We build control cabinets for pumps and fans in industrial plant rooms. We need a two-pole fused switch disconnector with a handle on the cabinet door, so that one person can switch off, lock off and change a fuse safely.

1. Rating: 125 A continuous, 50 Hz, insulated for 1,000 V, to IEC 60947-3. With fuses fitted it must stand an 80 kA fault. It may give the cabinet at most 35 W.
2. Life: 8,000 ON-OFF cycles.
3. Fuses: BS 88 bolted links with offset tags, fixing centres 73 mm (M5) and 94 mm (M8), up to 110 mm long and 31 mm across. Both ends of a fuse are dead at OFF. Its label can be read, and its ends tested, with the fuse covered.
4. Cables: lugs for up to 50 mm2 on M8 bolts, supply at the top, load at the bottom.
5. Operation: a quarter turn by one hand, 8 N m at most. Contact speed must not depend on the hand.
6. The handle must not reach OFF, or take a padlock, while contacts are welded shut.
7. Locking: three padlocks with 5 to 6 mm shackles, or two of 8 mm, at OFF only.
8. The door stays shut at ON and when padlocked. A trained person can release it at ON with a simple tool. Fuses can't be uncovered at ON.
9. Abuse: 150 N at the end of the grip against either stop or the padlocks, and 150 N pulling the door at ON.
10. Cabinet: flat plate with M5 screws. The door's outer face is 135 mm (+-2) in front of it; the sheet is 1 to 2 mm thick, with a 22 mm hole and two of 4.5 mm, 49.5 mm apart on a diagonal through its centre. Splashes must stay out. Our handles use a 6 mm square shaft.
11. Size: 185 mm high, 135 mm wide; 55 mm in front of the door when not padlocked. Mass with fuses 1.8 kg at most.
12. Volume 20,000 a year. This is a mid-priced product: cost matters, but safety comes first.

---

**1. What the brief asks of the parts**
- The grip ends 62 mm from the axis, so 150 N there gives 9.3 N m.
- 1,000 V in industrial dirt asks for 14 mm of creepage on plastic of tracking group II.
- For 125 A I aim at 3.5 A/mm2 or less in the main bars.

**2. The fuse lies in front of the contacts**
A fuse that is dead at both ends needs contacts on its supply side and its load side. I use two breaks on each side, four a pole. Contacts in line with the fuse would be shallower, but a 110 mm link and two 25 mm lugs leave 25 mm of the 185 mm. Four gaps of 8 mm already need 32 mm. So the contacts go behind the fuse, and the height over the terminals is 167 mm.

**3. The mechanism stands between the poles**
At one end, it would drive the far pole through the near pole's rotor, which would then carry both loads. In the middle, each rotor carries only its own. Each module is 35 mm wide: a 31 mm fuse and two 2 mm walls. The modules measure 105 mm together, and 125 mm over the tie rods' caps. Both poles use the same half shell, four in all.

**4. Blades that grip knives**
Butt contacts are simple, but a fault current pushes them apart. Here two parallel blades grip each 3 mm knife, and the current they share pulls them together.
- Two 10 x 2 mm blades give 40 mm2, or 3.1 A/mm2. The terminal's 20 x 3 mm palm runs at 2.1 and the strap's 12 x 3 mm bar at 3.5.
- A leaf spring puts about 20 N on each contact. Greased drag is 8 x 20 N x 0.2 x 22 mm = 0.7 N m a rotor.
- Each gap has three steel plates to divide the arc. A fibre partition separates supply from load, and gas leaves sideways through the vent caps, away from the operator.

**5. Springs throw the contacts**
A direct drive would let a slow hand draw out the arc. Instead, the hand turns an actuator against two compression springs. Past dead centre they throw it on. They stand opposite each other, so their side loads cancel; a single spring would load the actuator's bearing.
- Each spring is shortened by 3.0 mm at rest and 7.3 mm at dead centre. At 77 N/mm that is 230 and 560 N.
- The hand's peak comes 30 degrees before dead centre: 2 x 404 N x 7.4 mm = 6.0 N m. Friction brings it to about 6.5.
- The control shaft's dogs have 36 degrees of play. The handle takes up 18, winds for 45, and at 63 degrees the actuator runs ahead of it.
- Two sprung balls on a cam bring the handle home.

**6. Turning the motion through a right angle**
Bevel gears would move the contacts while the hand is still winding. Two jaws on the actuator, set apart, drive a slanted peg on the working shaft instead. The peg waits until dead centre; then the rotors turn 56 degrees.

If contacts weld, the dogs push the jaws against the peg. The contacts part after about 19 degrees of rotor travel. Held short of that, the actuator stops 15 degrees past dead centre and the handle at 18 + 45 + 15 = 78 degrees of 90. There the hasp's notch is out of line.

**7. Three locks from two movements**
- Covers: each has a leg that reaches into the mechanism. Away from OFF, a hook on the working shaft lies over its toe.
- Door: a cross pin on the square shaft passes a slotted latch plate only at OFF. A pin pushed into the collar's side slides the plate and frees the door at ON.
- Padlocks: a hasp sunk in the grip keeps the handle 46 mm deep. Tipped out, it shows three 8.3 mm holes. Its tail enters a notch of the collar and pushes the latch plate across, which bars the door.

**8. Handle and door**
A lug under the grip stops in an arc of the collar, so abuse at the stops bypasses the mechanism: 9.3 N m / 16.5 mm = 564 N on 4 x 2.2 mm, or 64 MPa. The shaft's point finds a funnel in the hub. A gasket seals the door's holes and an O-ring the hub.

**9. Making, at 20,000 a year**
- Moulded PA6-GF30, flame-retardant inside the switch: shells, rotors, blade keepers, vent caps, frames, spring seats; also the grip, collar, collar base and hasp. Walls are about 2 mm, with draft.
- Moulded polycarbonate: covers, windows, lid, shroud.
- Die-cast zinc: actuator, working shaft, control shaft, hub, latch plate. The control shaft's socket is broached parallel afterwards.
- Stamped: silvered copper terminals and straps; copper blades, plated with silver-graphite; steel feet, arc plates and spring guides; stainless leaf springs.
- Die-cut: fibre partitions, EPDM gasket.
- Coiled springs; a square shaft sawn from 42CrMo4 bar.
- Bought: fuses, screws, nuts, washers, M4 rods, PTFE sleeves, rubber caps, pins, balls, O-ring; for the box, M5 bolts, shims and heat-shrink tubing.

**10. Assembly**
1. Load blades and leaf springs into the rotors, weld on the keepers, slip on the partitions.
2. Fit terminals and feet to the vent caps. Press arc plates into the shells, load one half and close it with the other.
3. Put anchor pins, guides, springs and seats in the lower frame. Press in the actuator; add the working shaft and upper frame, then balls, control shaft, detent springs and lid.
4. Set everything to OFF, engage the splines, and fit sleeves and tie rods. Make the voltage test from rods to terminals, then push the caps onto the rods' nuts.
5. Bolt in the fuses and snap on the covers, with their windows welded in. Screw on the shroud.
6. Build the handle, screw it to the door from behind, and clamp the shaft.

**11. Check against the brief**
The model below still lacks the sprung bolts named in 8, which hold up its release.
1. Rating: to be tested. Fuse links of this size allow less than 1,000 V, and set the limit in use. The knives' tips run at 5.2 to 5.6 A/mm2 over a few millimetres, and the blades at 3.7 in the notch for the rotor's key. Creepage is about 14.4 mm at the tightest place. Both tie rods pass about 2 mm from a terminal and rely on their unbroken sleeves. A nicked sleeve can make their ends live, so every switch gets a voltage test from rods to terminals, at about 8 kV peak, since less may not jump the 2 mm. It can miss a nick a few millimetres further off, so insulating caps cover the rods' ends as well. The 80 kA fault is to be tested. Heat is about 31 W by estimate, also to be tested.
2. Life: to be tested, and the main risk. The main springs reach about 1,070 MPa (8 x 560 x 12.2 / (pi x 2.8^3), times 1.35 for curvature), near the wire's limit. Each throw also ends in a hard blow of the working shaft on the control shaft. The wire's fatigue over 16,000 throws and the blow's stress in the zinc have to be worked out before release.
3. Fuses: met, with 111 mm between the shields, a window and probe holes, except that the probe's reach is to be tested. Over the M8 bolts, the probe would meet the strap's empty hole when 73 mm links are fitted, and a missed rim reads as dead. So the holes are 73 mm apart, over the M5 bolts; there they also meet the tags of 94 mm links. Those lie 31 mm down, deeper than a common probe's bare tip is long, so the holes are 10 mm wide and let in its shank too, but no finger. M8 tags under 3 mm thick need a 0.8 mm shim; four come in the box. The M5 bolts aren't in the model yet, and must be added to the box. A link 31 mm across clears the ledge under the window by only 0.2 mm, so the fit of the largest links is to be tested.
4. Cables: met, 8.4 mm holes. The supply lugs stay live at OFF, within reach of whoever changes a fuse, so a shroud covers their front and sides; one screw holds it to the upper frame. At 184 mm of height it ends 27 mm past the bolt's centre, short of the end of a 50 mm2 lug, so heat-shrink tubing for the lugs' barrels comes in the box.
5. Operation: 90 degrees, met; about 6.5 N m, to be tested. Speed is independent of the hand while the contacts are greased; dry ones may need its help. So the blades have a silver-graphite plating, which slides well without grease; it costs more, and the throw is to be tested dry.
6. Welded contacts: met on paper, about 12 degrees short of OFF; to be tested.
7. Padlocks: the shackles fit on paper. Tipped out, which only OFF allows, the hasp bares two holes whole, for 8 mm, and 6.8 mm of the inner one, for 6 mm. The holes are 10.5 mm apart; whether the padlocks' bodies fit too is to be tried.
8. Door: met on paper. The latch plate overlaps the cross pin by 2.4 mm at ON and when padlocked, and a pin in a 2.6 mm hole frees it at ON. Covers: missed. They are locked at ON only if fitted the right way round; one put on with its leg outwards isn't. The switch can also be closed with a cover off. A sprung bolt for each cover must therefore hold the control shaft at OFF, alone against 9.3 N m, until that cover's leg pushes it aside; room for the two has to be worked out.
9. Abuse: to be tested.
10. Cabinet: met, with 5.3 mm slots for M5 and door screws 49.5 mm apart. The cross pin still clears the latch plate with the door 2 mm further out, but only by 0.2 mm, so the shaft must then be clamped further out. Splash sealing is to be tested; the handle isn't made for jets.
11. Size: met, 184 x 125 mm with the grip at OFF, and 46 mm in front of the door. Mass: met, about 1.6 kg.
12. Volume: the processes suit it. Cost: not costed; that must be done before release.

design.py (build123d, millimetres) builds the pieces and their assembly, and ends with product, the parts list, where each made piece names the folder of its shop programs. Its other words: bodies: what moves as one, the first standing still; joins: how the copies of a body hold; joints: a tree, each at 0 in the pose drawn; after: joints that move first; holds_by: the pair that keeps a setting, or hand, or load; stops: copies that meet at the end of a range; loops: pins that close a linkage; followers: pushed along until they touch; springs: their two ends; order: each copy with the way it comes from, and how far; show: about six seconds of the product at work; stands: false if it is held, hung or bolted down; mounted: what a wall, door or bench holds; along: threaded on before the wire is fixed; pushed: stays until it is moved on; yearly: how many are made in a year; spec: the ratings, loads, sizes and flows of such a product; turn: leaves its place by turning; tools: tool points with their payload. Part 1 of 2:

FILE: design.py
"""Two-pole rotary fuse switch disconnector, 125 A, with a padlockable door handle; drawn at OFF."""
from functools import cache
from math import asin, atan, cos, degrees, hypot, radians, sin, tan

from build123d import *


DRAFT, DIE_DRAFT, WALL, PLAY = 0.6, 1.8, 2, 0.2
MID = 83.5                      # half the span over the terminals
HALF = 17.5                     # half the width of a module
INNER = HALF - WALL
PITCH = 4 * HALF
AXIS = 30.5                     # rotor axis, from the mounting face
HANDLE_TURN, DOG_PLAY, ACTUATOR_TURN, ROTOR_TURN, OVERRUN = 90, 36, 90, 56, 2

# Pole pieces: X forward from the rotor axis, Y up, Z along the axis
STEP, LOW, HIGH = 29.5, 43, 58
SEAM, SEAM_JOG, JOG_Y = 68.5, 3, 36
SLOT_PITCH = 5.2
NOTCH_X, NOTCH_Y = -20, 32.5
ROD_X, ROD_Y, ROD_HOLE, ROD_TUBE = 10, 34.5, 5.2, 8
BULKHEAD, PEG_Y = 34.5, 8       # wall between contacts and fuse
CAP_TOP = 51
SHIELD_X, SHIELD_Y, SHIELD_T, SHIELD_END = 30.9, 56.7, 1.2, 60.5  # the vent caps' shields round the fuse seats, 111 apart for the longest BS 88 A4 link
JOURNAL, SPLINE_DEPTH = 12.3, 4.5
ROTOR_R, WAIST_R, FLANGE, REAR_WALL, LAP = 16, 10, 18.3, 2.3, 2.5
BAR_T, BAR_W, BAR_R, LUG_HOLE, LUG_Y = 3, 20, 3, 8.4, 73.5
PALM_X, PALM_END, FOLD = 6, 34.5, (27, 46)
KNIFE, KNIFE_TIP, TERMINAL_AT, STRAP_AT = 6.8, 19, 101, -33  # plane of the knives, their nearest radius and their bearings
KNIFE_OUT = KNIFE + BAR_T / 2
FOLD_START = KNIFE_OUT - BAR_T - BAR_R
SEAT_X, SEAT_W, STRAP_FOLD = 42, 22, (-28, -16)
FUSE_A4, FUSE_A2 = 94, 73       # BS 88 fixing centres: M8 for A4, M5 for A2 and A3
FUSE_D, FUSE_L, TAG_W, TAG_T, TAG_END = 31, 47, 19, 3.2, 55  # BS 88 size A4
NUT_FLATS, NUT_T = 13, 6.8      # ISO 4032 M8
BLADE_R, BLADE_W, BLADE_T, BLADE_BEVEL = 25.5, 10, 2, (0.9, 18, 17)  # bevel: depth, angle, from this radius out
BLADE_TILT, BLADE_SWEEP = (TERMINAL_AT + STRAP_AT) / 2, 90 - (TERMINAL_AT - STRAP_AT) / 2
LEAF_L, LEAF_T, LEAF_R, LEAF_BEND, LEAF_OVERBEND = 36, 0.6, 8, 4, 8  # free, it is bent by both angles together
POCKET, SPACER, KEEPER_SEAT, KEEPER_L = 9.4, 2.6, BLADE_W + 0.3, 18.6
SPLITTER_T, SPLITTER_PITCH, COMB_R, COMB_T, PARTITION_T = 1, 6, 29, 1.8, 1
CHUTES = {1: (66, -55), -1: (127, -11)}  # by shell: each stands between a knife and the open blade
FOOT_T, FOOT_R, FOOT_W, FOOT_TIP, FOOT_SLOT, FOOT_ROOT, FOOT_TOE = 1.5, 2.25, 12, 61.5, 5.3, 52.7, 38.5
FOOT_Z = INNER - 0.1 - FOOT_W / 2

# Mechanism, covers and handle: X right, Y up, Z forward from the mounting face
FRAME_Y, DECK, LID_TOP, SHAFT_NOSE = 48.5, 48, 64, 76
COVER_TOP, WINDOW, PANE, PANE_T, PANE_SEAT, LABEL_Y = 107, (23.4, 34.4), (22.4, 33.4), 1.5, 105.3, 26.4
SNAP_Y, SNAP_L, SNAP_W = 45, 11, 6
LEG_W, LEG_T, TOE_W, TOE_REACH = 12, 2.8, 6, 5.7  # the cover's locking leg
HOOK_R, HOOK_SIDES, POINTER = (26.5, 31), (11.3, 14.7), 38  # the working shaft's hooks over those legs
CRANK, ANCHOR, SPRING_Z, SPRING_OD, SPRING_WIRE = 11.5, 42, 10, 15, 2.8
GUIDE_T, GUIDE_SHOULDER, GUIDE_TONGUE, KNUCKLE, SADDLE = 2, 4, 5, 2.5, 4.5
ANCHOR_D, ANCHOR_L, ANCHOR_Z = 4, 35, 1.5
ACTUATOR_R, ACTUATOR_Z, ARM_TOP, JAW_TOP, JAW_R = 7.5, 5, 18, 24, 12.7
CONTROL_R, BEARING_L, DRIVE_R, DOG_R, DOG_W, DOG_Z = 6, 5, 4.4, 5.6, 5, (9, 19)
CHEEK_R, CHEEK, CROSSBAR_Y, NECK_R, PEG_R = 15, HALF - SPLINE_DEPTH, 21.5, 5.5, 3
JAW_ANGLE = ACTUATOR_TURN / 4   # the jaws stand so far apart that the rotors wait until dead centre
PEG_SLOPE = degrees(atan(tan(radians(JAW_ANGLE)) / sin(radians(ROTOR_TURN / 2))))
FRAME_SCREWS, LID_SCREWS = [(12.5, 43.5), (-12.5, -43.5)], [(0, 42.5), (0, -42.5)]
SHROUD_SCREW, SHROUD_FRONT, SHROUD_END = (0, 54), 62, 100.5  # the shroud over the supply lugs
DETENT_R, DETENT_BALL, DETENT_Y, DETENT_END, DETENT_FLANK, CAM_TOP, CAM_FLANGE = 11, 8, 11.3, 35.6, 30, 56.4, 1.8
DETENT_Z = DECK + DETENT_BALL / 2 + 0.05
SQUARE, SOCKET, SOCKET_FLOOR, SHAFT_END, SHAFT_TOP, SHAFT_TIP, SET_SCREW_Z, SET_LUG = 6, 6.1, 52, 56, 153, 3, 70, 9
CROSS_PIN_Z, CROSS_PIN_L = 143.5, 14
DOOR, COLLAR_TOP, COLLAR_DECK, COLLAR_R, DISC_R = 136.5, 150.5, 148.5, 33, 27
DOOR_SCREWS, BASE_T, GASKET_T, SPIGOT = [(17.5, 17.5), (-17.5, -17.5)], 1.5, 1.5, (6.4, 1.2)
LATCH_Z, LATCH_T, LATCH_W, LATCH_STROKE, LATCH_EAR, TROUGH_END, TROUGH_Y = DOOR + BASE_T + 0.05, 2, 21, 10.3, -12.5, 11, 16.4
GRIP_BASE, GRIP_BACK, GRIP_TOP, GRIP_R, GRIP_REACH, GRIP_FLOOR = 148.8, 168, 181, 19.5, 43, 151.3
HUB_REAR, HUB_THRUST, HUB_TOP, HUB_KEY, HUB_R, HUB_FLANGE = 140.4, 144.4, 161.3, 9.6, 9.65, 11.2
O_RING, O_RING_Z = (17, 1.5), 147.3
HASP_W, HASP_END, HASP_PIVOT, HASP_LIFT, HASP_NOSE, HASP_REST = 16, 38, (-13, 167.5), 25, 161, 165.5
SHACKLE_HOLE, SHACKLES = 8.3, [(10.3, 174.5), (20.8, 174), (31.2, 172.5)]
TAIL_L, TAIL_T, TAIL_W, TAIL_LEAN = 24.8, 4, 8, 21  # the hasp's bolt
STOP_R, STOP_ARC = 16.5, 28
HASP_HOLE, CROSS_HOLE, GUIDE_EYE = 3.05, 2.5, 4.15


def level(z):
    return Plane.XY.offset(z)


def polar(r, angle, aside=0):
    """The point r along a ray and aside to its left."""
    return r * cos(radians(angle)) - aside * sin(radians(angle)), r * sin(radians(angle)) + aside * cos(radians(angle))


def flipped(points):
    """A half outline, closed by its mirror image in the X axis."""
    return [*points, *((x, -y, *r) for x, y, *r in reversed(points))]


def outline(points, mode=Mode.ADD):
    """Sketches a face through corners (x, y) or (x, y, radius)."""
    face = Face(Wire.make_polygon([p[:2] for p in points]))
    for x, y, r in (p for p in points if len(p) == 3):
        face = face.fillet_2d(r, face.vertices().sort_by_distance((x, y))[:1])
    add(face, mode=mode)


def span(x0, x1, y0, y1, mode=Mode.ADD):
    outline([(x0, y0), (x1, y0), (x1, y1), (x0, y1)], mode)


def sector(radius, width, start, arc):
    """Sketches a piece of a ring."""
    Circle(radius + width / 2)
    Circle(radius - width / 2, mode=Mode.SUBTRACT)
    outline([(0, 0), *(polar(2 * radius, start + arc * k / 2) for k in range(3))], Mode.INTERSECT)


def drafted(sketch, amount, mode=Mode.ADD, angle=DRAFT, both=False, rounding=0):
    """Extrudes a sketch so that it narrows away from its plane, with true planes and cones, and rounds the far end."""
    plane, faces, solids = sketch.workplanes[0], sketch.sketch.faces(), []
    extrude(amount=amount, mode=Mode.PRIVATE)
    for length in (amount, -amount)[:1 + both]:
        way = Plane(plane.origin, z_dir=plane.z_dir * length)
        for face in faces:
            solid = Solid.extrude(face, plane.z_dir * length)
            solid = solid.draft([f for f in solid.faces() if abs(f.normal_at().dot(plane.z_dir)) < 0.5], way, angle)
            solids.append(solid.fillet(rounding, solid.faces().sort_by(Axis(way.origin, way.z_dir))[-1].edges()) if rounding else solid)
    add(solids, mode=mode)


def spline(play, phase):
    """Sketches the eight-tooth coupling between modules."""
    Circle(7.3 + play)
    with PolarLocations(7.5, 8, phase):
        Rectangle(4 + 2 * play, 2.9 + play)


@cache
def snap_arm(length, thick, width, barb):
    """An arm that hangs from Z = 0; its barb faces +X and catches at -length with a ramp of 45 degrees, so that a hand pulls it free."""
    with BuildPart() as p:
        with BuildSketch() as s:
            span(-thick, 0, -width / 2, width / 2)
        drafted(s, -length - 3.2)
        with BuildSketch(Plane.XZ):
            outline([(-0.5, 0.5 - length), (barb, -length - barb), (barb, -length - barb - 0.4), (-0.5, -length - 3.2)])
        extrude(amount=width / 2 - 0.5, both=True)
    return p.part


@cache
def quarter_bend(radius, thick, width):
    """A bend about the Y axis, from below the origin round to +X."""
    with BuildPart() as p:
        with BuildSketch(Plane.XZ):
            Circle(radius + thick)
            Circle(radius, mode=Mode.SUBTRACT)
            Rectangle(20, 20, align=(Align.MIN, Align.MAX), mode=Mode.INTERSECT)
        extrude(amount=-width)
    return p.part


# ---------------------------------------------------------------- poles

SPLITTERS = {side: [middle + k * SPLITTER_PITCH for middle in middles for k in (-1, 0, 1)] for side, middles in CHUTES.items()}


@cache
def shell_body():
    with BuildPart() as p:
        with BuildSketch() as s:
            outline(flipped([(-AXIS, NOTCH_Y), (NOTCH_X, NOTCH_Y), (NOTCH_X, LOW), (STEP, LOW), (STEP, HIGH), (SEAM, HIGH, 1.2),
                             (SEAM, JOG_Y + 1), (SEAM + SEAM_JOG, JOG_Y - 1)]))
        drafted(s, HALF)
        fillet([e for e in p.edges().group_by(Axis.Z)[-1] if abs(e.center().Y) > HIGH - 1 or e.center().X > SEAM - 1], 0.9)
        with BuildSketch() as s:  # hoods over the terminals
            outline([(STEP + 1, HIGH - 0.4), (STEP - 0.5, HIGH - 0.4), (STEP - 8.5, CAP_TOP + 0.2), (STEP - 5.8, CAP_TOP + 0.2), (STEP + 1, HIGH - 1.6)])
            mirror(about=Plane.XZ)
        drafted(s, INNER + 0.5)
        for way in (1, -1):  # cooling grooves; they open only in front of the shields
            top = Plane((0, way * HIGH, 0), (1, 0, 0), (0, way, 0))
            for start, end, depth in ((STEP - 2, SEAM - 2, 0.5), (SHIELD_END + 0.5, SEAM - 2, 2.6)):
                with BuildSketch(top):
                    with Locations([(0, -way * SLOT_PITCH * (i + 0.5)) for i in range(3)]):
                        span(start, end, -1.2, 1.2)
                extrude(amount=-depth, mode=Mode.SUBTRACT)
        with BuildSketch(level(HALF)):  # seats for clip-on accessories
            span(STEP - 8.5, STEP - 0.5, 35.5, LOW + 1)
            mirror(about=Plane.XZ)
        extrude(amount=-0.5, mode=Mode.SUBTRACT)
        with BuildSketch(level(HALF)):  # locating holes for accessories
            with Locations((-16.5, -40.5), (15.8, 40), (-26.5, 27.3), (-26.5, -27.3), (28.5, 2.2), (28.5, -2.2)):
                Circle(1.2)
        extrude(amount=-1.1, mode=Mode.SUBTRACT)
    return p.part


@cache
def make_shell():
    """Half a pole."""
    corner_x, corner_y, floor = NOTCH_X + FOOT_T + PLAY, NOTCH_Y - FOOT_T - PLAY, level(INNER)
    with BuildPart() as p:
        add(shell_body())
        with BuildSketch() as s:  # contact chamber, fuse chamber and channels for the feet
            outline(flipped([(REAR_WALL - AXIS, corner_y - WALL, 1), (corner_x + WALL, corner_y - WALL, 1), (corner_x + WALL, LOW + 2), (STEP, LOW + 2),
                             (STEP, 36, 1), (BULKHEAD, 31, 1)]))
            outline(flipped([(BULKHEAD + WALL, 31.8, 1), (SHIELD_X, 37.4, 1), (SHIELD_X, SHIELD_Y, 1), (SHIELD_END + 1, SHIELD_Y, 10), (SEAM + 5, HIGH - WALL)]))
        drafted(s, INNER, Mode.SUBTRACT, rounding=0.5)
        with BuildSketch() as s:
            outline([(-AXIS - 1, corner_y), (corner_x, corner_y, 1), (corner_x, LOW - WALL), (-AXIS - 1, LOW - WALL)])
            mirror(about=Plane.XZ)
            for way in (1, -1):  # slots for the vent caps' tongues
                span(STEP - 1, STEP + 3, way * (LOW + 1.8), way * (LOW + 4.2))
        drafted(s, INNER, Mode.SUBTRACT)
        with BuildSketch() as s:  # slot for the fuse strap
            span(BULKHEAD - 1, BULKHEAD + 3, STRAP_FOLD[0] - PLAY, STRAP_FOLD[1] + PLAY)
        drafted(s, KNIFE_OUT + 0.05, Mode.SUBTRACT)
        with BuildSketch(floor) as s:  # the other terminal's ledge, which clamps the partition
            span(3 - ROD_X, ROD_X - 3, 0.05 - PALM_END, 2 - PALM_END)
        drafted(s, PARTITION_T / 2 + 0.05 - INNER)
        with BuildSketch(floor) as s:  # tubes round the tie rods
            with GridLocations(2 * ROD_X, 2 * ROD_Y, 2, 2):
                Circle(ROD_TUBE / 2)
                Circle(ROD_HOLE / 2, mode=Mode.SUBTRACT)
        drafted(s, -INNER)
        with BuildSketch(floor) as s:  # ribs behind the terminal's knife
            span(3 - ROD_X, ROD_X - 3, ROD_Y - 0.8, ROD_Y + 0.8)
            span(-4.2, -2, FOLD[0] + 1.5, LOW - PLAY)
        drafted(s, KNIFE_OUT + 0.05 - INNER)
        with BuildSketch(floor) as s:  # rib along the edge of the other terminal's palm; it ends short of the seam, for creepage
            span(PALM_X - BAR_T, PALM_X, 3 - LOW, 1 - PALM_END)
        drafted(s, BAR_W / 2 + 0.1 - INNER)
        with BuildSketch(floor):  # pockets for the cover's barbs
            span(SEAM - SNAP_L - 4, SEAM - SNAP_L - 0.05, SNAP_Y - SNAP_W / 2, SNAP_Y + SNAP_W / 2)
            mirror(about=Plane.XZ)
        extrude(amount=0.8, mode=Mode.SUBTRACT)
        with BuildSketch(floor):  # bay for the fuse's body
            span(SEAT_X + 9, SEAM + 5, -FUSE_L / 2 - 5.5, FUSE_L / 2 + 5.5)
        extrude(amount=0.6, mode=Mode.SUBTRACT)
        with BuildSketch(floor) as s:  # ribs that clamp the partition
            for way in (1, -1):
                span(1 - AXIS, 4.5 - AXIS, way * 11.2, way * 12.8)
                span(BULKHEAD - 4, BULKHEAD + 1, way * 0.8, 0)
        drafted(s, PARTITION_T / 2 + 0.05 - INNER)
        with BuildSketch():  # lap of the rear seam, against the mounting plate: a rebate below, a tongue above
            span(1.1 - AXIS, REAR_WALL + 0.1 - AXIS, 3.5 - corner_y, 0)
        extrude(amount=LAP + 0.1, mode=Mode.SUBTRACT)
        with BuildSketch():
            span(1.2 - AXIS, REAR_WALL - AXIS, 0.2, corner_y - 3.7)
        extrude(amount=-LAP)
        with BuildSketch(floor) as s:  # combs for the splitter plates
            for middle in sum(CHUTES.values(), ()):
                SlotArc(CenterArc((0, 0), COMB_R, middle - 1.5 * SPLITTER_PITCH, 3 * SPLITTER_PITCH, mode=Mode.PRIVATE), COMB_T)
        drafted(s, -5)
        with BuildSketch(level(INNER - 5)):
            for angle in sum(SPLITTERS.values(), []):
                with Locations(polar(COMB_R, angle)):
                    Rectangle(4, SPLITTER_T - 0.08, rotation=angle)
        extrude(amount=2.6, mode=Mode.SUBTRACT)
        for start, reach in ((SEAT_X - 5, SEAT_W / 2 + 0.1), (SEAT_X + 0.05, TAG_W / 2 + 0.3)):
            with BuildSketch(floor) as s:  # ribs that hold the strap
                with GridLocations(1, FUSE_A4, 1, 2), GridLocations(1, 8.8, 1, 2):
                    span(start, SEAT_X + 2.5, -0.8, 0.8)
            drafted(s, reach - INNER)
        with BuildSketch(floor) as s:  # ribs that centre its nut
            with GridLocations(1, FUSE_A4, 1, 2):
                span(SEAT_X - BAR_T - NUT_T + 0.5, SEAT_X - BAR_T - 0.05, -1, 1)
        drafted(s, 7.7 - INNER)
        with BuildSketch(floor) as s:  # peg and socket that set the halves to each other
            with Locations((BULKHEAD + 1, PEG_Y), (BULKHEAD + 1, -PEG_Y)):
                Circle(2.3)
        drafted(s, -INNER)
        with Locations((BULKHEAD + 1, PEG_Y, 0)):
            Cone(1, 1.1, 2.5, align=(Align.CENTER, Align.CENTER, Align.MAX))
        with Locations((BULKHEAD + 1, -PEG_Y, 0)):
            Cylinder(1.2, 6, mode=Mode.SUBTRACT)
        with BuildSketch(floor):
            Circle(JOURNAL + PLAY)
            with GridLocations(2 * ROD_X, 2 * ROD_Y, 2, 2):
                Circle(ROD_HOLE / 2)
            with Locations((SEAM - 0.5, 0)):  # for a sealing wire
                Circle(1)
        extrude(amount=WALL, mode=Mode.SUBTRACT)
    return p.part


CAP_CHAMBER = (-6.6, STEP - 2.2)


@cache
def cap_chamber():
    """The hollow of the vent cap, with the terminal's slot"""
    with BuildPart() as p:
        with BuildSketch(Plane.XZ.offset(-LOW)) as s:
            span(*CAP_CHAMBER, -INNER, INNER)
            span(-4.4, -2, KNIFE_OUT + 0.15, INNER, Mode.SUBTRACT)  # ribs behind the knife and along the palm's edge
            span(PALM_X - BAR_T + 0.1, PALM_X - 0.1, -INNER, -BAR_W / 2 - 0.17, Mode.SUBTRACT)
        drafted(s, LOW + 2 - CAP_TOP)
        with BuildSketch(Plane.XZ.offset(-LOW)) as s:  # the second starts past the seam and the vent, for creepage
            span(PALM_X - BAR_T - 1, PALM_X + 1, -INNER, 0)
        drafted(s, -4)
        with BuildSketch(Plane.XZ.offset(-CAP_TOP)):
            span(PALM_X - BAR_T - 0.1, PALM_X + 0.1, -BAR_W / 2 - 0.1, BAR_W / 2 + 0.1)
        extrude(amount=2.5)
    return p.part


@cache
def screw_relief():
    """Room behind the strap for the tip of an A2 or A3 link's M5 screw"""
    with BuildPart() as p:
        with BuildSketch(Plane.YZ.offset(SEAT_X - BAR_T)):
            with Locations((FUSE_A2 / 2, 0)):
                Circle(2.8)
        extrude(amount=-5)
    return p.part


@cache
def make_vent_cap():
    """Closes the contact chamber, guides the terminal, lets arc gas out sideways, shields a fuse seat and carries a foot."""
    rear, seat = FOOT_T + 0.05 - AXIS, LOW + 0.05
    with BuildPart() as p:
        with BuildSketch() as s:
            outline([(rear, NOTCH_Y + 0.05, FOOT_R + 0.3), (NOTCH_X - 0.05, NOTCH_Y + 0.05, FOOT_R + 0.3), (NOTCH_X - 0.05, seat), (STEP - 0.1, seat),
                     (STEP - 0.1, CAP_TOP), (rear, CAP_TOP, 1)])
        drafted(s, HALF, both=True)
        with BuildSketch() as s:  # tongues into the shells
            span(NOTCH_X - 1, NOTCH_X + FOOT_T, FOOT_TOE + 0.3, LOW - WALL - 0.1)
            span(NOTCH_X + 3.9, NOTCH_X + 5.5, LOW - 3.5, LOW + 1)
            span(STEP - 1, SHIELD_X + 0.8, LOW + 2, LOW + 4)
        drafted(s, INNER - PLAY, both=True)
        with BuildSketch() as s:  # shield between the fuse's seat and the shells' seam, with a channel for the nut
            x, y, front = SHIELD_X + 0.05, SHIELD_Y - 0.05, SEAT_X - BAR_T - 0.05
            low, high = ((FUSE_A4 + way * (NUT_FLATS + 0.3)) / 2 for way in (-1, 1))
            outline([(x, low - WALL), (front, low - WALL), (front, SHIELD_Y - SHIELD_T), (SHIELD_END, SHIELD_Y - SHIELD_T), (SHIELD_END, y), (x, y, 1.2)])
            span(SHIELD_X + SHIELD_T, front, low, high, Mode.SUBTRACT)
        drafted(s, INNER - PLAY, both=True)
        with BuildSketch():  # stop for the foot
            span(-AXIS + 0.2, rear + 1, NOTCH_Y + 2, CAP_TOP - 2)
        extrude(amount=3, both=True)
        for way in (1, -1):
            with BuildSketch(level(way * HALF)) as s:
                outline([(-27, LOW - 1, 0.8), (-22, LOW - 1, 0.8), (-22, LOW + 2, 0.8), (-8.5, LOW + 2, 0.8), (-8.5, CAP_TOP - 2, 0.8), (-27, CAP_TOP - 2, 0.8)])
                with Locations((-24.5, 37.6)):
                    Circle(2.6)
            drafted(s, -way * (HALF - 1), Mode.SUBTRACT, rounding=0.5)
            with BuildSketch(level(way * HALF)):  # vents
                outline([(4, LOW + 2), (24, LOW + 2), (24, CAP_TOP - 2), (19, CAP_TOP - 2), (19, LOW + 4), (4, LOW + 4)])
            extrude(amount=-way * 2.5, mode=Mode.SUBTRACT)
        add([cap_chamber(), screw_relief()], mode=Mode.SUBTRACT)
    return p.part


# The terminal's palm, across and up; its knife, from the palm's front face and up
PALM = [(FOLD_START, FOLD[1]), (FOLD_START, FOLD[1] + 2.6, 1), (BAR_W / 2, FOLD[1] + 2.6, 0.5), (BAR_W / 2, MID, 0.5), (-BAR_W / 2, MID, 0.5),
        (-BAR_W / 2, PALM_END, 1.5), (0.7, PALM_END, 1), (0.7, FOLD[0]), (FOLD_START, FOLD[0])]
TERMINAL_KNIFE = [(6, FOLD[0]), (6, KNIFE_TIP, 2.5), (13.5, KNIFE_TIP, 2.5), (15.8, 29.4, 1.5), (11.9, 31.8, 3), (11.9, FOLD[1], 1.5), (6, FOLD[1])]


@cache
def make_terminal():
    """Palm 20 x 3 with a hole for an M8 lug bolt."""
    with BuildPart() as p:
        with BuildSketch():
            outline(PALM)
            with Locations((0, LUG_Y)):
                Circle(LUG_HOLE / 2, mode=Mode.SUBTRACT)
        extrude(amount=BAR_T)
        with Locations((FOLD_START, FOLD[0], BAR_T + BAR_R)):
            add(quarter_bend(BAR_R, BAR_T, FOLD[1] - FOLD[0]))
        with BuildSketch(Plane((KNIFE_OUT, 0, 0), (0, 0, 1), (-1, 0, 0))):
            outline(TERMINAL_KNIFE)
        extrude(amount=BAR_T)
    return p.part


SEAT = [(FOLD_START, STRAP_FOLD[1]), (-SEAT_W / 2, STRAP_FOLD[1], 3), (-SEAT_W / 2, PLAY - TAG_END, 2), (SEAT_W / 2, PLAY - TAG_END, 2), (SEAT_W / 2, -31, 2),
        (FOLD_START, -31, 1.2), (FOLD_START, STRAP_FOLD[0])]
STRAP_TIP = [(*polar(KNIFE_TIP + out, STRAP_AT, aside), 2.5) for out, aside in ((11, -6), (6.5, -4), (0.4, -4), (0.4, 4), (6.5, 4), (11, 6))]
STRAP_KNIFE = [(6, STRAP_FOLD[0]), (10, STRAP_FOLD[0], 3), *((SEAT_X - x, y, r) for x, y, r in STRAP_TIP), (7.5, STRAP_FOLD[1], 2), (6, STRAP_FOLD[1])]


@cache
def make_strap():
    """Seat for a BS 88 offset tag, folded into the second knife"""
    with BuildPart() as p:
        with BuildSketch():
            outline(SEAT)
            with Locations((0, -FUSE_A4 / 2)):
                Circle(LUG_HOLE / 2, mode=Mode.SUBTRACT)
            with Locations((0, -FUSE_A2 / 2)):  # tapped M5
                Circle(2.5, mode=Mode.SUBTRACT)
        extrude(amount=BAR_T)
        with Locations((FOLD_START, STRAP_FOLD[0], BAR_T + BAR_R)):
            add(quarter_bend(BAR_R, BAR_T, STRAP_FOLD[1] - STRAP_FOLD[0]))
        with BuildSketch(Plane((KNIFE_OUT, 0, 0), (0, 0, 1), (-1, 0, 0))):
            outline(STRAP_KNIFE)
        extrude(amount=BAR_T)
    return p.part


def pocket_plane(side):
    """The floor of a blade pocket: X along the blades, Z across their width."""
    return Plane((0, 0, side * KNIFE), (*polar(1, side * BLADE_TILT + 90), 0), (*polar(1, side * BLADE_TILT), 0))


@cache
def rotor_pocket(side, way):
    with BuildPart() as p:
        with BuildSketch(pocket_plane(side)) as s:
            Rectangle(120, POCKET)
        drafted(s, way * 60, angle=-0.7)
    return p.part


SPLINE_PHASE = 22.5 + ROTOR_TURN
KEY = [(-1.85, 0), (-0.9, 1.25), (0.9, 1.25), (1.85, 0)]


@cache
def make_rotor():
    """Drawn at ON. Socket at +Z, plug at -Z; between them two blade pockets"""
    with BuildPart() as p:
        with BuildSketch(Plane.XZ):
            outline(flipped([(0, HALF - PLAY), (JOURNAL, HALF - PLAY), (JOURNAL, INNER - PLAY), (FLANGE, INNER - PLAY), (FLANGE, 13.7), (ROTOR_R, 13.5),
                             (ROTOR_R, 0.95), (WAIST_R, 0.7)]))
        revolve(axis=Axis.Z)
        for side in (1, -1):
            with BuildPart(mode=Mode.SUBTRACT):
                add(rotor_pocket(side, -1))
                with BuildSketch(Plane.YZ.offset(8)) as s:  # ribs behind the floor carry the torque past the pocket
                    with Locations((-side * 0.7, side * KNIFE)), GridLocations(6.8, 1, 4, 1):
                        Rectangle(3.8, POCKET + 2)
                drafted(s, -26, Mode.SUBTRACT)
                add(rotor_pocket(side, 1))
            with BuildSketch(Plane((0, 0, side * KNIFE), pocket_plane(side).x_dir, (0, 0, -1))):  # floor and key
                outline([(-15.5, 0), (-13, -3.4), (13, -3.4), (15.5, 0), *KEY[::-1]])
            extrude(amount=POCKET / 2 + 0.3, both=True)
            with BuildSketch(Plane((0, 0, side * KNIFE), pocket_plane(side).x_dir, (0, 0, -1))):  # spacer, with a seat for the keeper
                outline([(-15.3, 0), (15.3, 0), (8, KEEPER_SEAT), (1.5, KEEPER_SEAT), (0, KEEPER_SEAT - 1.5), (-1.5, KEEPER_SEAT), (-8, KEEPER_SEAT)])
            spacer = extrude(amount=2, both=True, mode=Mode.PRIVATE)
            with BuildPart():
                with BuildSketch(pocket_plane(side)) as s:
                    Rectangle(2 * ROTOR_R, SPACER)
                drafted(s, 12, angle=0.7)
                add(spacer, mode=Mode.INTERSECT)
        with BuildSketch(level(HALF)) as s:
            spline(PLAY, SPLINE_PHASE)
        drafted(s, -SPLINE_DEPTH, Mode.SUBTRACT)
        with BuildSketch(level(-HALF)) as s:
            Circle(9.3)
        drafted(s, SPLINE_DEPTH, Mode.SUBTRACT)
        with BuildSketch(level(SPLINE_DEPTH - HALF)) as s:
            spline(0.1, SPLINE_PHASE)
            Circle(5.2, mode=Mode.SUBTRACT)
        drafted(s, 0.3 - 2 * SPLINE_DEPTH)
    return p.part


@cache
def make_keeper():
    """Welded onto the rotor's spacer, over a pair of blades"""
    with BuildPart() as p:
        with BuildSketch():
            outline([(-1.5, 0), (0, -1.5), (1.5, 0)])
        extrude(amount=1, both=True)
        with BuildSketch(Plane.XZ):
            Rectangle(KEEPER_L, POCKET)
        extrude(amount=-2.5)
    return p.part


def swept_strip(tip):
    """Outline of a blade or leaf: a notch for the rotor's key, and two arms that point away from the axis and end in tip."""
    heel, crook = ((v * cos(radians(BLADE_SWEEP)) - aside) / sin(radians(BLADE_SWEEP)) for v, aside in ((0, -BLADE_W / 2), (BLADE_W, BLADE_W / 2)))
    half = [(1, 1.5), (2.15, 0), (heel, 0, 6), *tip, (crook, BLADE_W, 6)]
    return [*half, *((-x, *rest) for x, *rest in reversed(half))]


BLADE_OUTLINE = swept_strip([(*polar(BLADE_R, BLADE_SWEEP, way * BLADE_W / 2), 3) for way in (-1, 1)])
LEAF_OUTLINE = swept_strip([(LEAF_L / 2, (LEAF_L * sin(radians(BLADE_SWEEP)) + way * BLADE_W) / 2 / cos(radians(BLADE_SWEEP)), 1) for way in (-1, 1)])


@cache
def blade_bevels():
    depth, angle, start = BLADE_BEVEL
    run = depth / tan(radians(angle))
    with BuildPart() as p:
        with BuildSketch(*(Plane.YZ.rotated((0, 0, arm)).offset(start) for arm in (BLADE_SWEEP, 180 - BLADE_SWEEP))):
            outline([(BLADE_W / 2 - run, 0), (BLADE_W / 2 + run, 0), (BLADE_W / 2 + run, 2 * depth)])
            mirror(about=Plane.YZ)
        extrude(amount=BLADE_R + 1 - start)
    return p.part


@cache
def make_blade():
    """Moving contact, plated with silver-graphite, greased, and bevelled to ride onto the knives; drawn as the knives spread each pair"""
    with BuildPart() as p:
        with BuildSketch():
            outline(BLADE_OUTLINE)
        extrude(amount=BLADE_T)
        add(blade_bevels(), mode=Mode.SUBTRACT)
    return p.part


LEAF_RISE = LEAF_L / 2 * sin(radians(LEAF_BEND / 2))


@cache
def make_leaf():
    """Bowed spring: its ends press the blade with 20 N each, its crown bears on the rotor"""
    with BuildPart() as p:
        with BuildSketch(Plane.XZ):
            outline([(-LEAF_L / 2, 0), (0, LEAF_RISE, LEAF_R), (LEAF_L / 2, 0), (LEAF_L / 2, LEAF_T), (0, LEAF_RISE + LEAF_T, LEAF_R + LEAF_T), (-LEAF_L / 2, LEAF_T)])
        extrude(amount=-2 * BLADE_W)
        with BuildSketch():
            outline(LEAF_OUTLINE)
        extrude(amount=3, mode=Mode.INTERSECT)
    return p.part


SPLITTER = [(COMB_R + x, *rest) for x, *rest in [(-2.5, 0.6), (1.3, 0.6), (2.5, 1.8), (2.5, INNER - 0.05, 0.5), (COMB_T / 2, INNER - 0.05, 0.5), (COMB_T / 2 - 0.05, 13),
                                                 (0.05 - COMB_T / 2, 13), (-COMB_T / 2, INNER - 0.05, 0.5), (-2.5, INNER - 0.05, 0.5), (-2.5, 11.3), (-0.3, KNIFE, 1), (-2.5, 2.3)]]


@cache
def make_splitter():
    """Notched arc plate, pressed onto a comb of the shell; X is the radius from the rotor's axis"""
    with BuildPart() as p:
        with BuildSketch():
            outline(SPLITTER)
        extrude(amount=SPLITTER_T)
    return p.part


PARTITION = flipped([(WAIST_R + 0.3, WAIST_R + 0.3, WAIST_R), (-27.9, WAIST_R + 0.3, 1), (-27.9, 28.4, 1), (-15.5, 28.4), (-13.5, 30.3), (-5.8, 30.3, 3), (-5.8, PALM_END - 0.5),
                     (5.8, PALM_END - 0.5), (5.8, 30.3, 3), (32.9, 30.3, 2)])


@cache
def make_partition():
    """Barrier between the supply and load contacts of a pole"""
    with BuildPart() as p:
        with BuildSketch():
            outline(PARTITION)
        extrude(amount=PARTITION_T)
    return p.part


FOOT_GAP = AXIS + NOTCH_X - FOOT_T
FORK = [(FOOT_TIP, FOOT_W / 2, 1.6), (FOOT_TIP, FOOT_SLOT / 2, 1.6), (FOOT_ROOT, FOOT_SLOT / 2, 2.6)]


@cache
def make_foot():
    """Fork for an M5 screw in the mounting plate."""
    with BuildPart() as p:
        with BuildSketch(Plane.XZ):
            top = FOOT_GAP + FOOT_T
            outline([(FOOT_TIP, 0), (FOOT_TIP, FOOT_T), (NOTCH_Y, FOOT_T, FOOT_R), (NOTCH_Y, top, FOOT_R), (FOOT_TOE, top), (FOOT_TOE, top + FOOT_T),
                     (NOTCH_Y - FOOT_T, top + FOOT_T, FOOT_R + FOOT_T), (NOTCH_Y - FOOT_T, 0, FOOT_R + FOOT_T)])
        extrude(amount=FOOT_W / 2, both=True)
        with BuildSketch():
            outline(flipped([(0, FOOT_W / 2), *FORK]))
        extrude(amount=20, mode=Mode.INTERSECT)
    return p.part


COVER_RIM = AXIS + SEAM + 0.05
COVER_JOG, TOE_TOP = COVER_RIM + SEAM_JOG + 0.1, AXIS + HOOK_R[0] - 0.6


@cache
def weld_bead():
    """The window's energy director, drawn sunk into its seat"""
    with BuildPart() as p:
        with BuildSketch() as s:
            Rectangle(PANE[0] - 0.6, PANE[1] - 0.6)
            Rectangle(PANE[0] - 2.2, PANE[1] - 2.2, mode=Mode.SUBTRACT)
        drafted(s, -0.3, angle=40)
    return p.part


@cache
def cover_body():
    with BuildPart() as p:
        with BuildSketch(level(COVER_RIM)) as s:
            RectangleRounded(2 * HALF, 2 * HIGH, 1.5)
        drafted(s, COVER_TOP - COVER_RIM)
        fillet(p.edges().group_by(Axis.Z)[-1], 1)
        with BuildSketch(Plane.XZ):  # root of the locking leg
            outline([(HALF - 1, COVER_JOG), (HALF + LEG_T, COVER_JOG), (HALF - 0.3, COVER_TOP - 1), (HALF - 1, COVER_TOP - 1)])
        extrude(amount=LEG_W / 2, both=True)
        with BuildSketch(level(COVER_TOP)):  # label fields
            with GridLocations(1, 2 * LABEL_Y, 1, 2):
                Rectangle(40, 7.2)
        extrude(amount=-0.4, mode=Mode.SUBTRACT)
        with BuildSketch(level(COVER_TOP)):  # notches for tags
            with Locations((0, -3.1)), GridLocations(24, 2 * LABEL_Y, 2, 2):
                Rectangle(5, 1)
        extrude(amount=-1.1, mode=Mode.SUBTRACT)
        for size, floor in ((WINDOW, PANE_SEAT + 0.5), ((PANE[0] + 0.3, PANE[1] + 0.3), PANE_SEAT)):  # the window's seat, behind a groove for the weld's flash and the gate's scar
            with BuildSketch(level(COVER_TOP)) as s:
                Rectangle(*size)
            drafted(s, floor - COVER_TOP, Mode.SUBTRACT)
        with Locations((0, 0, PANE_SEAT)):
            add(weld_bead(), mode=Mode.SUBTRACT)
    return p.part


@cache
def make_cover():
    """Snaps on over the fuse and pulls off by hand at OFF; otherwise a hook of the working shaft lies over the toe of its leg."""
    under = COVER_TOP - WALL
    with BuildPart() as p:
        add(cover_body())
        with BuildSketch(level(COVER_RIM)) as s:
            RectangleRounded(2 * INNER, 2 * (HIGH - WALL), 0.8)
        drafted(s, under - COVER_RIM, Mode.SUBTRACT, rounding=0.5)
        with BuildSketch(Plane.YZ):  # jog of the seam
            outline([(-JOG_Y - 1.3, COVER_RIM), (JOG_Y + 1.3, COVER_RIM), (JOG_Y - 0.8, COVER_JOG), (0.8 - JOG_Y, COVER_JOG)])
        extrude(amount=HALF + 1, both=True, mode=Mode.SUBTRACT)
        with BuildSketch(Plane.YZ):  # the sealing hole opens into it
            with Locations((0, COVER_RIM + SEAM_JOG)):
                SlotOverall(4.8, 2, rotation=90)
        extrude(amount=-HALF - 1, mode=Mode.SUBTRACT)
        with BuildSketch(level(under)) as s:  # ledge all round the window
            Rectangle(WINDOW[0] + 2, WINDOW[1] + 3)
        drafted(s, -0.8)
        with BuildSketch(level(under - 1)) as s:
            Rectangle(PANE[0] - 3, PANE[1] - 3)
        drafted(s, WALL, Mode.SUBTRACT)
        for outer, end in ((INNER - 0.1, COVER_RIM - 3), (INNER + 0.5, COVER_JOG)):
            with BuildSketch(level(under)) as s:  # lips that set it in the shells and lap the seam beside the fuse's caps
                with GridLocations(outer + INNER - 1.4, JOG_Y + 2, 2, 2):
                    Rectangle(outer - INNER + 1.4, JOG_Y - 7)
            drafted(s, end - under)
        with BuildSketch(level(under)) as s:  # arms that catch in the shells' side walls
            with GridLocations(2 * INNER - 1.2, 2 * SNAP_Y, 2, 2):
                Rectangle(2.2, SNAP_W + 0.2)
        drafted(s, COVER_RIM - under)
        with Locations([Rot(Z=a) * Pos(INNER - 0.1, way * SNAP_Y, COVER_RIM) for a in (0, 180) for way in (1, -1)]):
            add(snap_arm(SNAP_L, 1.5, SNAP_W, 0.65))
        with BuildSketch(level(COVER_JOG)) as s:  # the locking leg reaches down beside the pole into the mechanism
            span(HALF + 0.05, HALF + LEG_T, -LEG_W / 2, LEG_W / 2)
        drafted(s, TOE_TOP - 4.5 - COVER_JOG)
        with BuildSketch(Plane.XZ):
            outline([(HALF + 1, TOE_TOP), (HALF + TOE_REACH, TOE_TOP), (HALF + TOE_REACH - 0.1, TOE_TOP - 1.8), (HALF + 2, TOE_TOP - 4), (HALF + 1, TOE_TOP - 4)])
        extrude(amount=TOE_W / 2, both=True)
        with BuildSketch(level(under)):  # holes for a test probe and its shank, over the M5 bolts or the tags of A4 links
            with GridLocations(1, FUSE_A2, 1, 2):
                Circle(5)
        extrude(amount=WALL, mode=Mode.SUBTRACT)
    return p.part


def make_window():
    """Welded all round into the cover, over the fuse's live caps."""
    with BuildPart() as p:
        with BuildSketch(level(PANE_T)) as s:
            Rectangle(*PANE)
        drafted(s, -PANE_T)
        add(weld_bead())
    return p.part


def make_fuse():
    """Bought BS 88 link with offset tags, size A4"""
    with BuildPart() as p:
        with BuildSketch(Plane.XZ):
            with Locations((0, FUSE_D / 2 + 0.5)):
                Circle(FUSE_D / 2)
        extrude(amount=FUSE_L / 2, both=True)
        with BuildSketch():
            span(-TAG_W / 2, TAG_W / 2, FUSE_L / 2, TAG_END)
            with Locations((0, FUSE_A4 / 2)):
                Circle(4.4, mode=Mode.SUBTRACT)
            mirror(about=Plane.XZ)
        extrude(amount=TAG_T)
        with GridLocations(1, FUSE_L + TAG_T, 1, 2):
            Box(TAG_W, TAG_T, 24, align=(Align.CENTER, Align.CENTER, Align.MIN))
    return p.part


# ---------------------------------------------------------------- mechanism

def frame_body(height, side):
    """Half the mechanism's case from the parting at the rotor axis: side 1 is the upper frame. A tie rod passes one way, spigots enter the poles the other."""
    with BuildPart() as p:
        with BuildSketch(level(AXIS)) as s:
            Rectangle(50, 2 * FRAME_Y)
        drafted(s, side * height)
        Box(2 * HALF, 200, 200, mode=Mode.INTERSECT)
        with BuildSketch(Plane.YZ):
            with Locations((side * ROD_Y, AXIS + side * ROD_X)):
                Circle(ROD_HOLE / 2 - 0.1)
        extrude(amount=HALF + 1.8, both=True)
        for way in (1, -1):
            with BuildSketch(Plane.YZ.offset(way * HALF)):
                with Locations((-side * ROD_Y, AXIS + side * ROD_X)):
                    Circle(ROD_HOLE / 2)
            extrude(amount=-way * 2.5, mode=Mode.SUBTRACT)
    return p.part


def frame_room(height, side):
    """The hollow of a frame, round its screw bosses, with half of each bearing."""
    x, y = (v - 3 for v in FRAME_SCREWS[0])
    half = [(INNER, WALL - FRAME_Y, 1), (INNER, y, 0.8), (x, y, 3), (x, FRAME_Y - WALL, 0.8)]
    with BuildPart() as p:
        with BuildSketch(level(AXIS)) as s:
            outline([*half, *((-u, -v, r) for u, v, r in half)])
        drafted(s, side * (height - WALL), rounding=0.4)
        for radius, way in ((JOURNAL + PLAY, -1), (NECK_R + 0.1, 1)):
            with BuildSketch(Plane.YZ):
                with Locations((0, AXIS)):
                    Circle(radius)
            extrude(amount=way * 20)
    return p.part


@cache
def lower_body():
    with BuildPart() as p:
        add(frame_body(AXIS, -1))
        with BuildSketch() as s:
            with Locations(FRAME_SCREWS):
                Circle(1.9)
        drafted(s, AXIS - 10, Mode.SUBTRACT)
    return p.part


@cache
def make_lower_frame():
    boss_top = SPRING_Z - GUIDE_T / 2 - PLAY
    with BuildPart() as p:
        add(lower_body())
        add(frame_room(AXIS, -1), mode=Mode.SUBTRACT)
        with BuildSketch(level(WALL)) as s:  # cradles that stop the actuator's cranks
            (x0, y0), (x1, y1) = (polar(r, 90 - ACTUATOR_TURN / 2, -1.9) for r in (ACTUATOR_R + 1.8, CRANK + 2.5))
            outline(flipped([(x0, y0), (x1, y1), (INNER + 1, y1)]))
            outline(flipped([(x0 + 2.2, y0 - 2.2), (x1 + 1.8, y1 - 2.5), (INNER + 1, y1 - 2.5)]), Mode.SUBTRACT)
            with Locations([polar(CRANK, way * (90 - ACTUATOR_TURN / 2)) for way in (1, -1)]):
                Circle(KNUCKLE - 0.1, mode=Mode.SUBTRACT)
            mirror(about=Plane.YZ)
        drafted(s, SPRING_Z)
        with BuildSketch(level(WALL)) as s:  # bearing of the control shaft, on which the actuator rides
            Circle(DRIVE_R + 2.2)
            Circle(DRIVE_R - 0.05, mode=Mode.SUBTRACT)
        drafted(s, ACTUATOR_Z - WALL)
        with BuildSketch(level(WALL)) as s:  # bosses for the anchor pins
            outline([(-3.3, ANCHOR - 3.3, 3.2), (3.3, ANCHOR - 3.3, 3.2), (3.3, FRAME_Y - 1), (-3.3, FRAME_Y - 1)])
            mirror(about=Plane.XZ)
        drafted(s, boss_top - WALL)
        with BuildSketch(level(boss_top)) as s:  # room for the guides' eyes to swing
            Rectangle(7, 2 * (ANCHOR + 4.9))
        drafted(s, AXIS - boss_top, Mode.SUBTRACT, -DRAFT)
        with BuildSketch(level(ANCHOR_Z)) as s:
            with Locations((0, ANCHOR), (0, -ANCHOR)):
                Circle(ANCHOR_D / 2 + 0.05)
        drafted(s, SPRING_Z, Mode.SUBTRACT, -DRAFT)
        with BuildSketch(level(AXIS)) as s:
            with Locations(FRAME_SCREWS):
                Circle(1.2)
        drafted(s, -8.5, Mode.SUBTRACT)
    return p.part


@cache
def upper_body():
    with BuildPart() as p:
        add(frame_body(DECK - AXIS, 1))
        with BuildSketch(level(DECK)) as s:  # channels for the detents
            side = DETENT_BALL / 2 + 0.15
            span(-side - WALL, side + WALL, DETENT_Y - 0.8, DETENT_END + 1.7)
            span(-side, side, 0, DETENT_END, Mode.SUBTRACT)
            mirror(about=Plane.XZ)
        drafted(s, DETENT_BALL)
        with BuildSketch(level(DECK)) as s:  # rims that set the lid
            with GridLocations(2 * INNER - 1.9, 2 * ROD_Y, 2, 2):
                Rectangle(1.5, 9)
        drafted(s, 1.5)
        with BuildSketch(level(AXIS)) as s:  # boss for the shroud's screw
            top = SHROUD_SCREW[1] + 3.3
            outline([(-3.3, FRAME_Y - 1), (3.3, FRAME_Y - 1), (3.3, top, 3.2), (-3.3, top, 3.2)])
        drafted(s, DECK - AXIS)
        with BuildSketch(level(DECK)) as s:  # holes for the screws of lid and shroud
            with Locations(*LID_SCREWS, SHROUD_SCREW):
                Circle(1.2)
        drafted(s, -9, Mode.SUBTRACT)
    return p.part


@cache
def make_upper_frame():
    under, post_end = DECK - WALL, SPRING_Z + GUIDE_T / 2 + PLAY
    with BuildPart() as p:
        add(upper_body())
        with BuildPart(mode=Mode.SUBTRACT):
            add(frame_room(DECK - AXIS, 1))
            with BuildSketch(level(under)) as s:  # posts for the anchor pins
                outline([(-4.4, ANCHOR - 4.4, 4.3), (4.4, ANCHOR - 4.4, 4.3), (4.4, FRAME_Y - 1), (-4.4, FRAME_Y - 1)])
                mirror(about=Plane.XZ)
            drafted(s, AXIS - under, Mode.SUBTRACT)
        with BuildSketch(level(AXIS)) as s:
            with Locations((0, ANCHOR), (0, -ANCHOR)):
                Circle(GUIDE_SHOULDER - 0.05)
        drafted(s, post_end - AXIS)
        with Locations((0, ANCHOR, post_end), (0, -ANCHOR, post_end)):  # funnels that draw the loaded pins upright
            Cone(ANCHOR_D / 2 + 1.1, ANCHOR_D / 2, 2.5, align=(Align.CENTER, Align.CENTER, Align.MIN), mode=Mode.SUBTRACT)
        with BuildSketch(level(post_end)) as s:
            with Locations((0, ANCHOR), (0, -ANCHOR)):
                Circle(ANCHOR_D / 2 + 0.25)
        drafted(s, ANCHOR_Z + ANCHOR_L + 0.8 - post_end, Mode.SUBTRACT)
        with BuildSketch(level(AXIS)) as s:
            with Locations(FRAME_SCREWS):
                Circle(1.75)
        drafted(s, DECK - AXIS, Mode.SUBTRACT)
        with BuildSketch(level(under)) as s:  # the control shaft's bearing, whose give cushions the working shaft's stop
            Circle(CONTROL_R + 2.3)
        drafted(s, WALL - BEARING_L)
        with BuildSketch(level(under)) as s:  # pad that spreads the blow into the deck
            Circle(CONTROL_R + 5)
        drafted(s, -1)
        with BuildSketch(level(DECK - BEARING_L)) as s:
            Circle(CONTROL_R + PLAY)
        drafted(s, BEARING_L, Mode.SUBTRACT)
        with BuildSketch(level(under)):  # slots for the hooks
            for way in (1, -1):
                span(way * (HOOK_SIDES[0] - 0.3), way * (HOOK_SIDES[1] + 0.2), -27.5, 0)
        extrude(amount=WALL, mode=Mode.SUBTRACT)
    return p.part


@cache
def lid_body():
    with BuildPart() as p:
        with BuildSketch(level(DECK)) as s:
            Rectangle(2 * HALF - 0.2, 2 * FRAME_Y - 0.2)
        drafted(s, LID_TOP - DECK)
        fillet(p.edges().group_by(Axis.Z)[-1].filter_by(Axis.X), 2)
        with Locations((0, 0, LID_TOP)):  # dial round the shaft
            Cylinder(12, 1, mode=Mode.SUBTRACT)
        with BuildSketch(level(LID_TOP)):  # label fields
            with GridLocations(1, 2 * LABEL_Y, 1, 2):
                Rectangle(2 * HALF, 7.2)
            with Locations((-7, -18)):  # the pointer's marks: a ring at OFF, a bar at ON
                Circle(3)
                Circle(1.8, mode=Mode.SUBTRACT)
            with Locations((-7, 18)):
                Rectangle(1.2, 6)
        extrude(amount=-0.4, mode=Mode.SUBTRACT)
        with BuildSketch(level(DECK + WALL)) as s:  # wells for its screws
            with Locations(LID_SCREWS):
                Circle(2.9)
        drafted(s, LID_TOP - DECK, Mode.SUBTRACT, -DRAFT)
    return p.part


@cache
def make_lid():
    under = LID_TOP - WALL
    with BuildPart() as p:
        add(lid_body())
        with BuildSketch(level(DECK)) as s:
            x, y = 4.4, FRAME_Y - WALL
            half = [(INNER, y, 1), (x, y, 0.8), (x, ANCHOR - x, 4.3), (-x, ANCHOR - x, 4.3), (-x, y, 0.8), (-INNER, y, 1)]
            outline([*half, *((-u, -v, r) for u, v, r in half)])
        drafted(s, under - DECK, Mode.SUBTRACT, rounding=0.6)
        with BuildSketch(level(under)) as s:  # ribs over the detents
            span(-0.7, 0.7, DETENT_R + 1.5, DETENT_END)
            mirror(about=Plane.XZ)
        drafted(s, DECK + DETENT_BALL + 0.3 - under)
        with BuildSketch(level(under)) as s:  # ring that holds the control shaft down
            Circle(DETENT_R)
        drafted(s, CAM_TOP + CAM_FLANGE + 0.3 - under)
        with BuildSketch(level(DECK)) as s:  # ways in for the covers' legs
            with GridLocations(2 * HALF, 1, 2, 1):
                Rectangle(2 * LEG_T + 1.6, LEG_W + 1.6)
        drafted(s, LID_TOP - DECK, Mode.SUBTRACT, 3)
        with BuildSketch(level(DECK)) as s:  # and for their toes; the pointer's slot
            with GridLocations(2 * HALF, 1, 2, 1):
                Rectangle(2 * TOE_REACH + 1, TOE_W + 1)
            span(-HOOK_SIDES[1] - 0.3, PLAY - HOOK_SIDES[0], -22, 22)
        drafted(s, LID_TOP - DECK, Mode.SUBTRACT)
        with BuildSketch(level(DECK)) as s:
            Circle(SET_LUG + 0.45)
            with Locations(LID_SCREWS):
                Circle(1.65)
        drafted(s, LID_TOP - DECK, Mode.SUBTRACT)
    return p.part


def make_shroud():
    """Covers the supply lugs, which stay live at OFF; open at the top for the cables"""
    inner, outer = 3 * HALF + 0.3, 3 * HALF + 3.1
    with BuildPart() as p:
        with BuildSketch(level(SHROUD_FRONT)) as s:  # front, with a tongue between the poles
            span(-inner - 1, inner + 1, HIGH + 0.3, SHROUD_END)
            span(0.3 - HALF, HALF - 0.3, FRAME_Y + 0.2, HIGH + 1)
        drafted(s, -WALL)
        with BuildSketch(level(SHROUD_FRONT)) as s:  # sides, which reach back to the mounting plate
            span(inner, outer, CAP_TOP - 1, SHROUD_END)
            mirror(about=Plane.YZ)
        drafted(s, 1 - SHROUD_FRONT)
        with BuildSketch(level(SHROUD_FRONT)) as s:  # post on the upper frame's boss
            with Locations(SHROUD_SCREW):
                Circle(4.9)
        drafted(s, DECK - SHROUD_FRONT)
        with BuildSketch(level(DECK + WALL)) as s:  # well for its screw
            with Locations(SHROUD_SCREW):
                Circle(2.9)
        drafted(s, SHROUD_FRONT - DECK, Mode.SUBTRACT, -DRAFT)
        with BuildSketch(level(DECK)) as s:
            with Locations(SHROUD_SCREW):
                Circle(1.65)
        drafted(s, SHROUD_FRONT - DECK, Mode.SUBTRACT)
    return p.part


@cache
def make_actuator():
    """Drawn at dead centre: two spring cranks, two jaws for the working shaft's peg, and a bore with free play for the dogs; greased"""
    cranks, foot = [(0, CRANK), (0, -CRANK)], ACTUATOR_Z + 0.05
    with BuildPart() as p:
        with BuildSketch(level(ARM_TOP)) as s:
            Circle(ACTUATOR_R)
            Rectangle(3.4, 2 * CRANK)
            with Locations(cranks):
                Circle(KNUCKLE + 0.03)
        drafted(s, foot - ARM_TOP)
        with Locations([(*at, foot) for at in cranks]):  # points that spread the spring seats as it is pressed in
            Cone(0.4, KNUCKLE - 0.12, 2.6, align=(Align.CENTER, Align.CENTER, Align.MAX))
        with BuildSketch(level(ARM_TOP)) as s:  # jaws, buttressed over the cranks
            outline([polar(5, JAW_ANGLE, PEG_R - 0.03), polar(JAW_R + 1, JAW_ANGLE, PEG_R - 0.03), polar(JAW_R + 1, 50), (0, CRANK - 1.5), polar(ACTUATOR_R - 0.5, 135)])
            mirror(about=Plane.XZ)
            Circle(JAW_R, mode=Mode.INTERSECT)
            Circle(ACTUATOR_R)
            fillet(s.vertices().sort_by_distance((ACTUATOR_R, 0))[:2], 1)
        drafted(s, JAW_TOP - ARM_TOP)
        with BuildSketch(level(JAW_TOP)) as s:
            Circle(CONTROL_R - 0.15)
        drafted(s, DOG_Z[1] - JAW_TOP, Mode.SUBTRACT)
        with BuildSketch(level(DOG_Z[1])) as s:
            for way in (1, -1):
                Rectangle(DOG_W + 0.1, 14, rotation=way * DOG_PLAY / 2)
            Circle(DOG_R + 0.15, mode=Mode.INTERSECT)
        drafted(s, DOG_Z[0] - DOG_Z[1], Mode.SUBTRACT)
        with BuildSketch(level(DOG_Z[1])) as s:
            Circle(DRIVE_R + 0.1)
        drafted(s, -DOG_Z[1], Mode.SUBTRACT)
    return p.part


@cache
def control_casting():
    shoulder, end = DOG_Z[1] + 0.3, WALL + 0.3
    notch = DETENT_Y - DETENT_BALL / 2 / cos(radians(DETENT_FLANK)) + 0.05
    with BuildPart() as p:
        with BuildSketch(level(CAM_TOP)) as s:
            Circle(DETENT_R - PLAY)
            with PolarLocations(notch, 4):
                outline([(0, 0), polar(8, DETENT_FLANK - 90), (8, 0), polar(8, 90 - DETENT_FLANK)], Mode.SUBTRACT)
            with PolarLocations(7.6, 4, 45):
                Circle(1.2, mode=Mode.SUBTRACT)
        drafted(s, DECK + 0.05 - CAM_TOP)
        with BuildSketch(level(DECK + 0.05)) as s:
            Circle(CONTROL_R)
        drafted(s, shoulder - DECK - 0.05)
        with BuildSketch(level(shoulder)) as s:
            Circle(DOG_R)
            Rectangle(DOG_W, 14, rotation=ACTUATOR_TURN / 2, mode=Mode.INTERSECT)
        drafted(s, DOG_Z[0] - DOG_Z[1])
        with BuildSketch(level(shoulder)) as s:
            Circle(DRIVE_R)
        drafted(s, end - shoulder, rounding=0.5)
        with BuildSketch(level(CAM_TOP)) as s:
            Circle(DETENT_R)
        drafted(s, CAM_FLANGE)
        with BuildSketch(level(CAM_TOP + CAM_FLANGE)) as s:  # nose, with a lug for the set screw
            span(-3.8, 3.8, 0, SET_LUG + 1)
            Circle(SET_LUG, mode=Mode.INTERSECT)
            Circle(6.5)
        drafted(s, SHAFT_NOSE - CAM_TOP - CAM_FLANGE)
        with BuildSketch(level(SHAFT_NOSE)) as s:  # cores
            Rectangle(SQUARE - 0.1, SQUARE - 0.1)
        drafted(s, SOCKET_FLOOR - SHAFT_NOSE, Mode.SUBTRACT)
        with BuildSketch(level(SOCKET_FLOOR)) as s:
            Circle(2.6)
        drafted(s, AXIS - SOCKET_FLOOR, Mode.SUBTRACT)
        with BuildSketch(level(end)) as s:
            Circle(2.3)
        drafted(s, AXIS - 3 - end, Mode.SUBTRACT)
    return p.part

def make_control_shaft():
    """Its socket is broached parallel for a 6 mm square shaft, which can be set 4 deeper."""
    with BuildPart() as p:
        add(control_casting())
        with BuildSketch(level(SOCKET_FLOOR)):
            Rectangle(SOCKET, SOCKET)
        extrude(amount=SHAFT_NOSE - SOCKET_FLOOR, mode=Mode.SUBTRACT)
        with BuildSketch(Plane.XZ):  # tapped M4
            with Locations((0, SET_SCREW_Z)):
                Circle(2)
        extrude(amount=-SET_LUG, mode=Mode.SUBTRACT)
    return p.part


@cache
def working_socket():
    with BuildPart() as p:
        with BuildSketch(level(HALF)) as s:
            spline(PLAY, SPLINE_PHASE - ROTOR_TURN / 2)
        drafted(s, -SPLINE_DEPTH - 0.2)
    return p.part


@cache
def plug_core():
    with BuildPart() as p:
        with BuildSketch(level(-HALF - SPLINE_DEPTH)) as s:
            Circle(NECK_R - 2.5)
        drafted(s, SPLINE_DEPTH + WALL, angle=DIE_DRAFT)
    return p.part


@cache
def hook_throat(way):
    """The room under a hook, in which a cover's toe lies."""
    with BuildPart() as p:
        with BuildSketch(level(way * (HOOK_SIDES[0] - 0.5))) as s:
            sector((HOOK_R[0] + CHEEK_R - 1) / 2, HOOK_R[0] - CHEEK_R + 1, -ROTOR_TURN / 2 - 16, 85)
        drafted(s, way * 8, angle=-1)
    return p.part
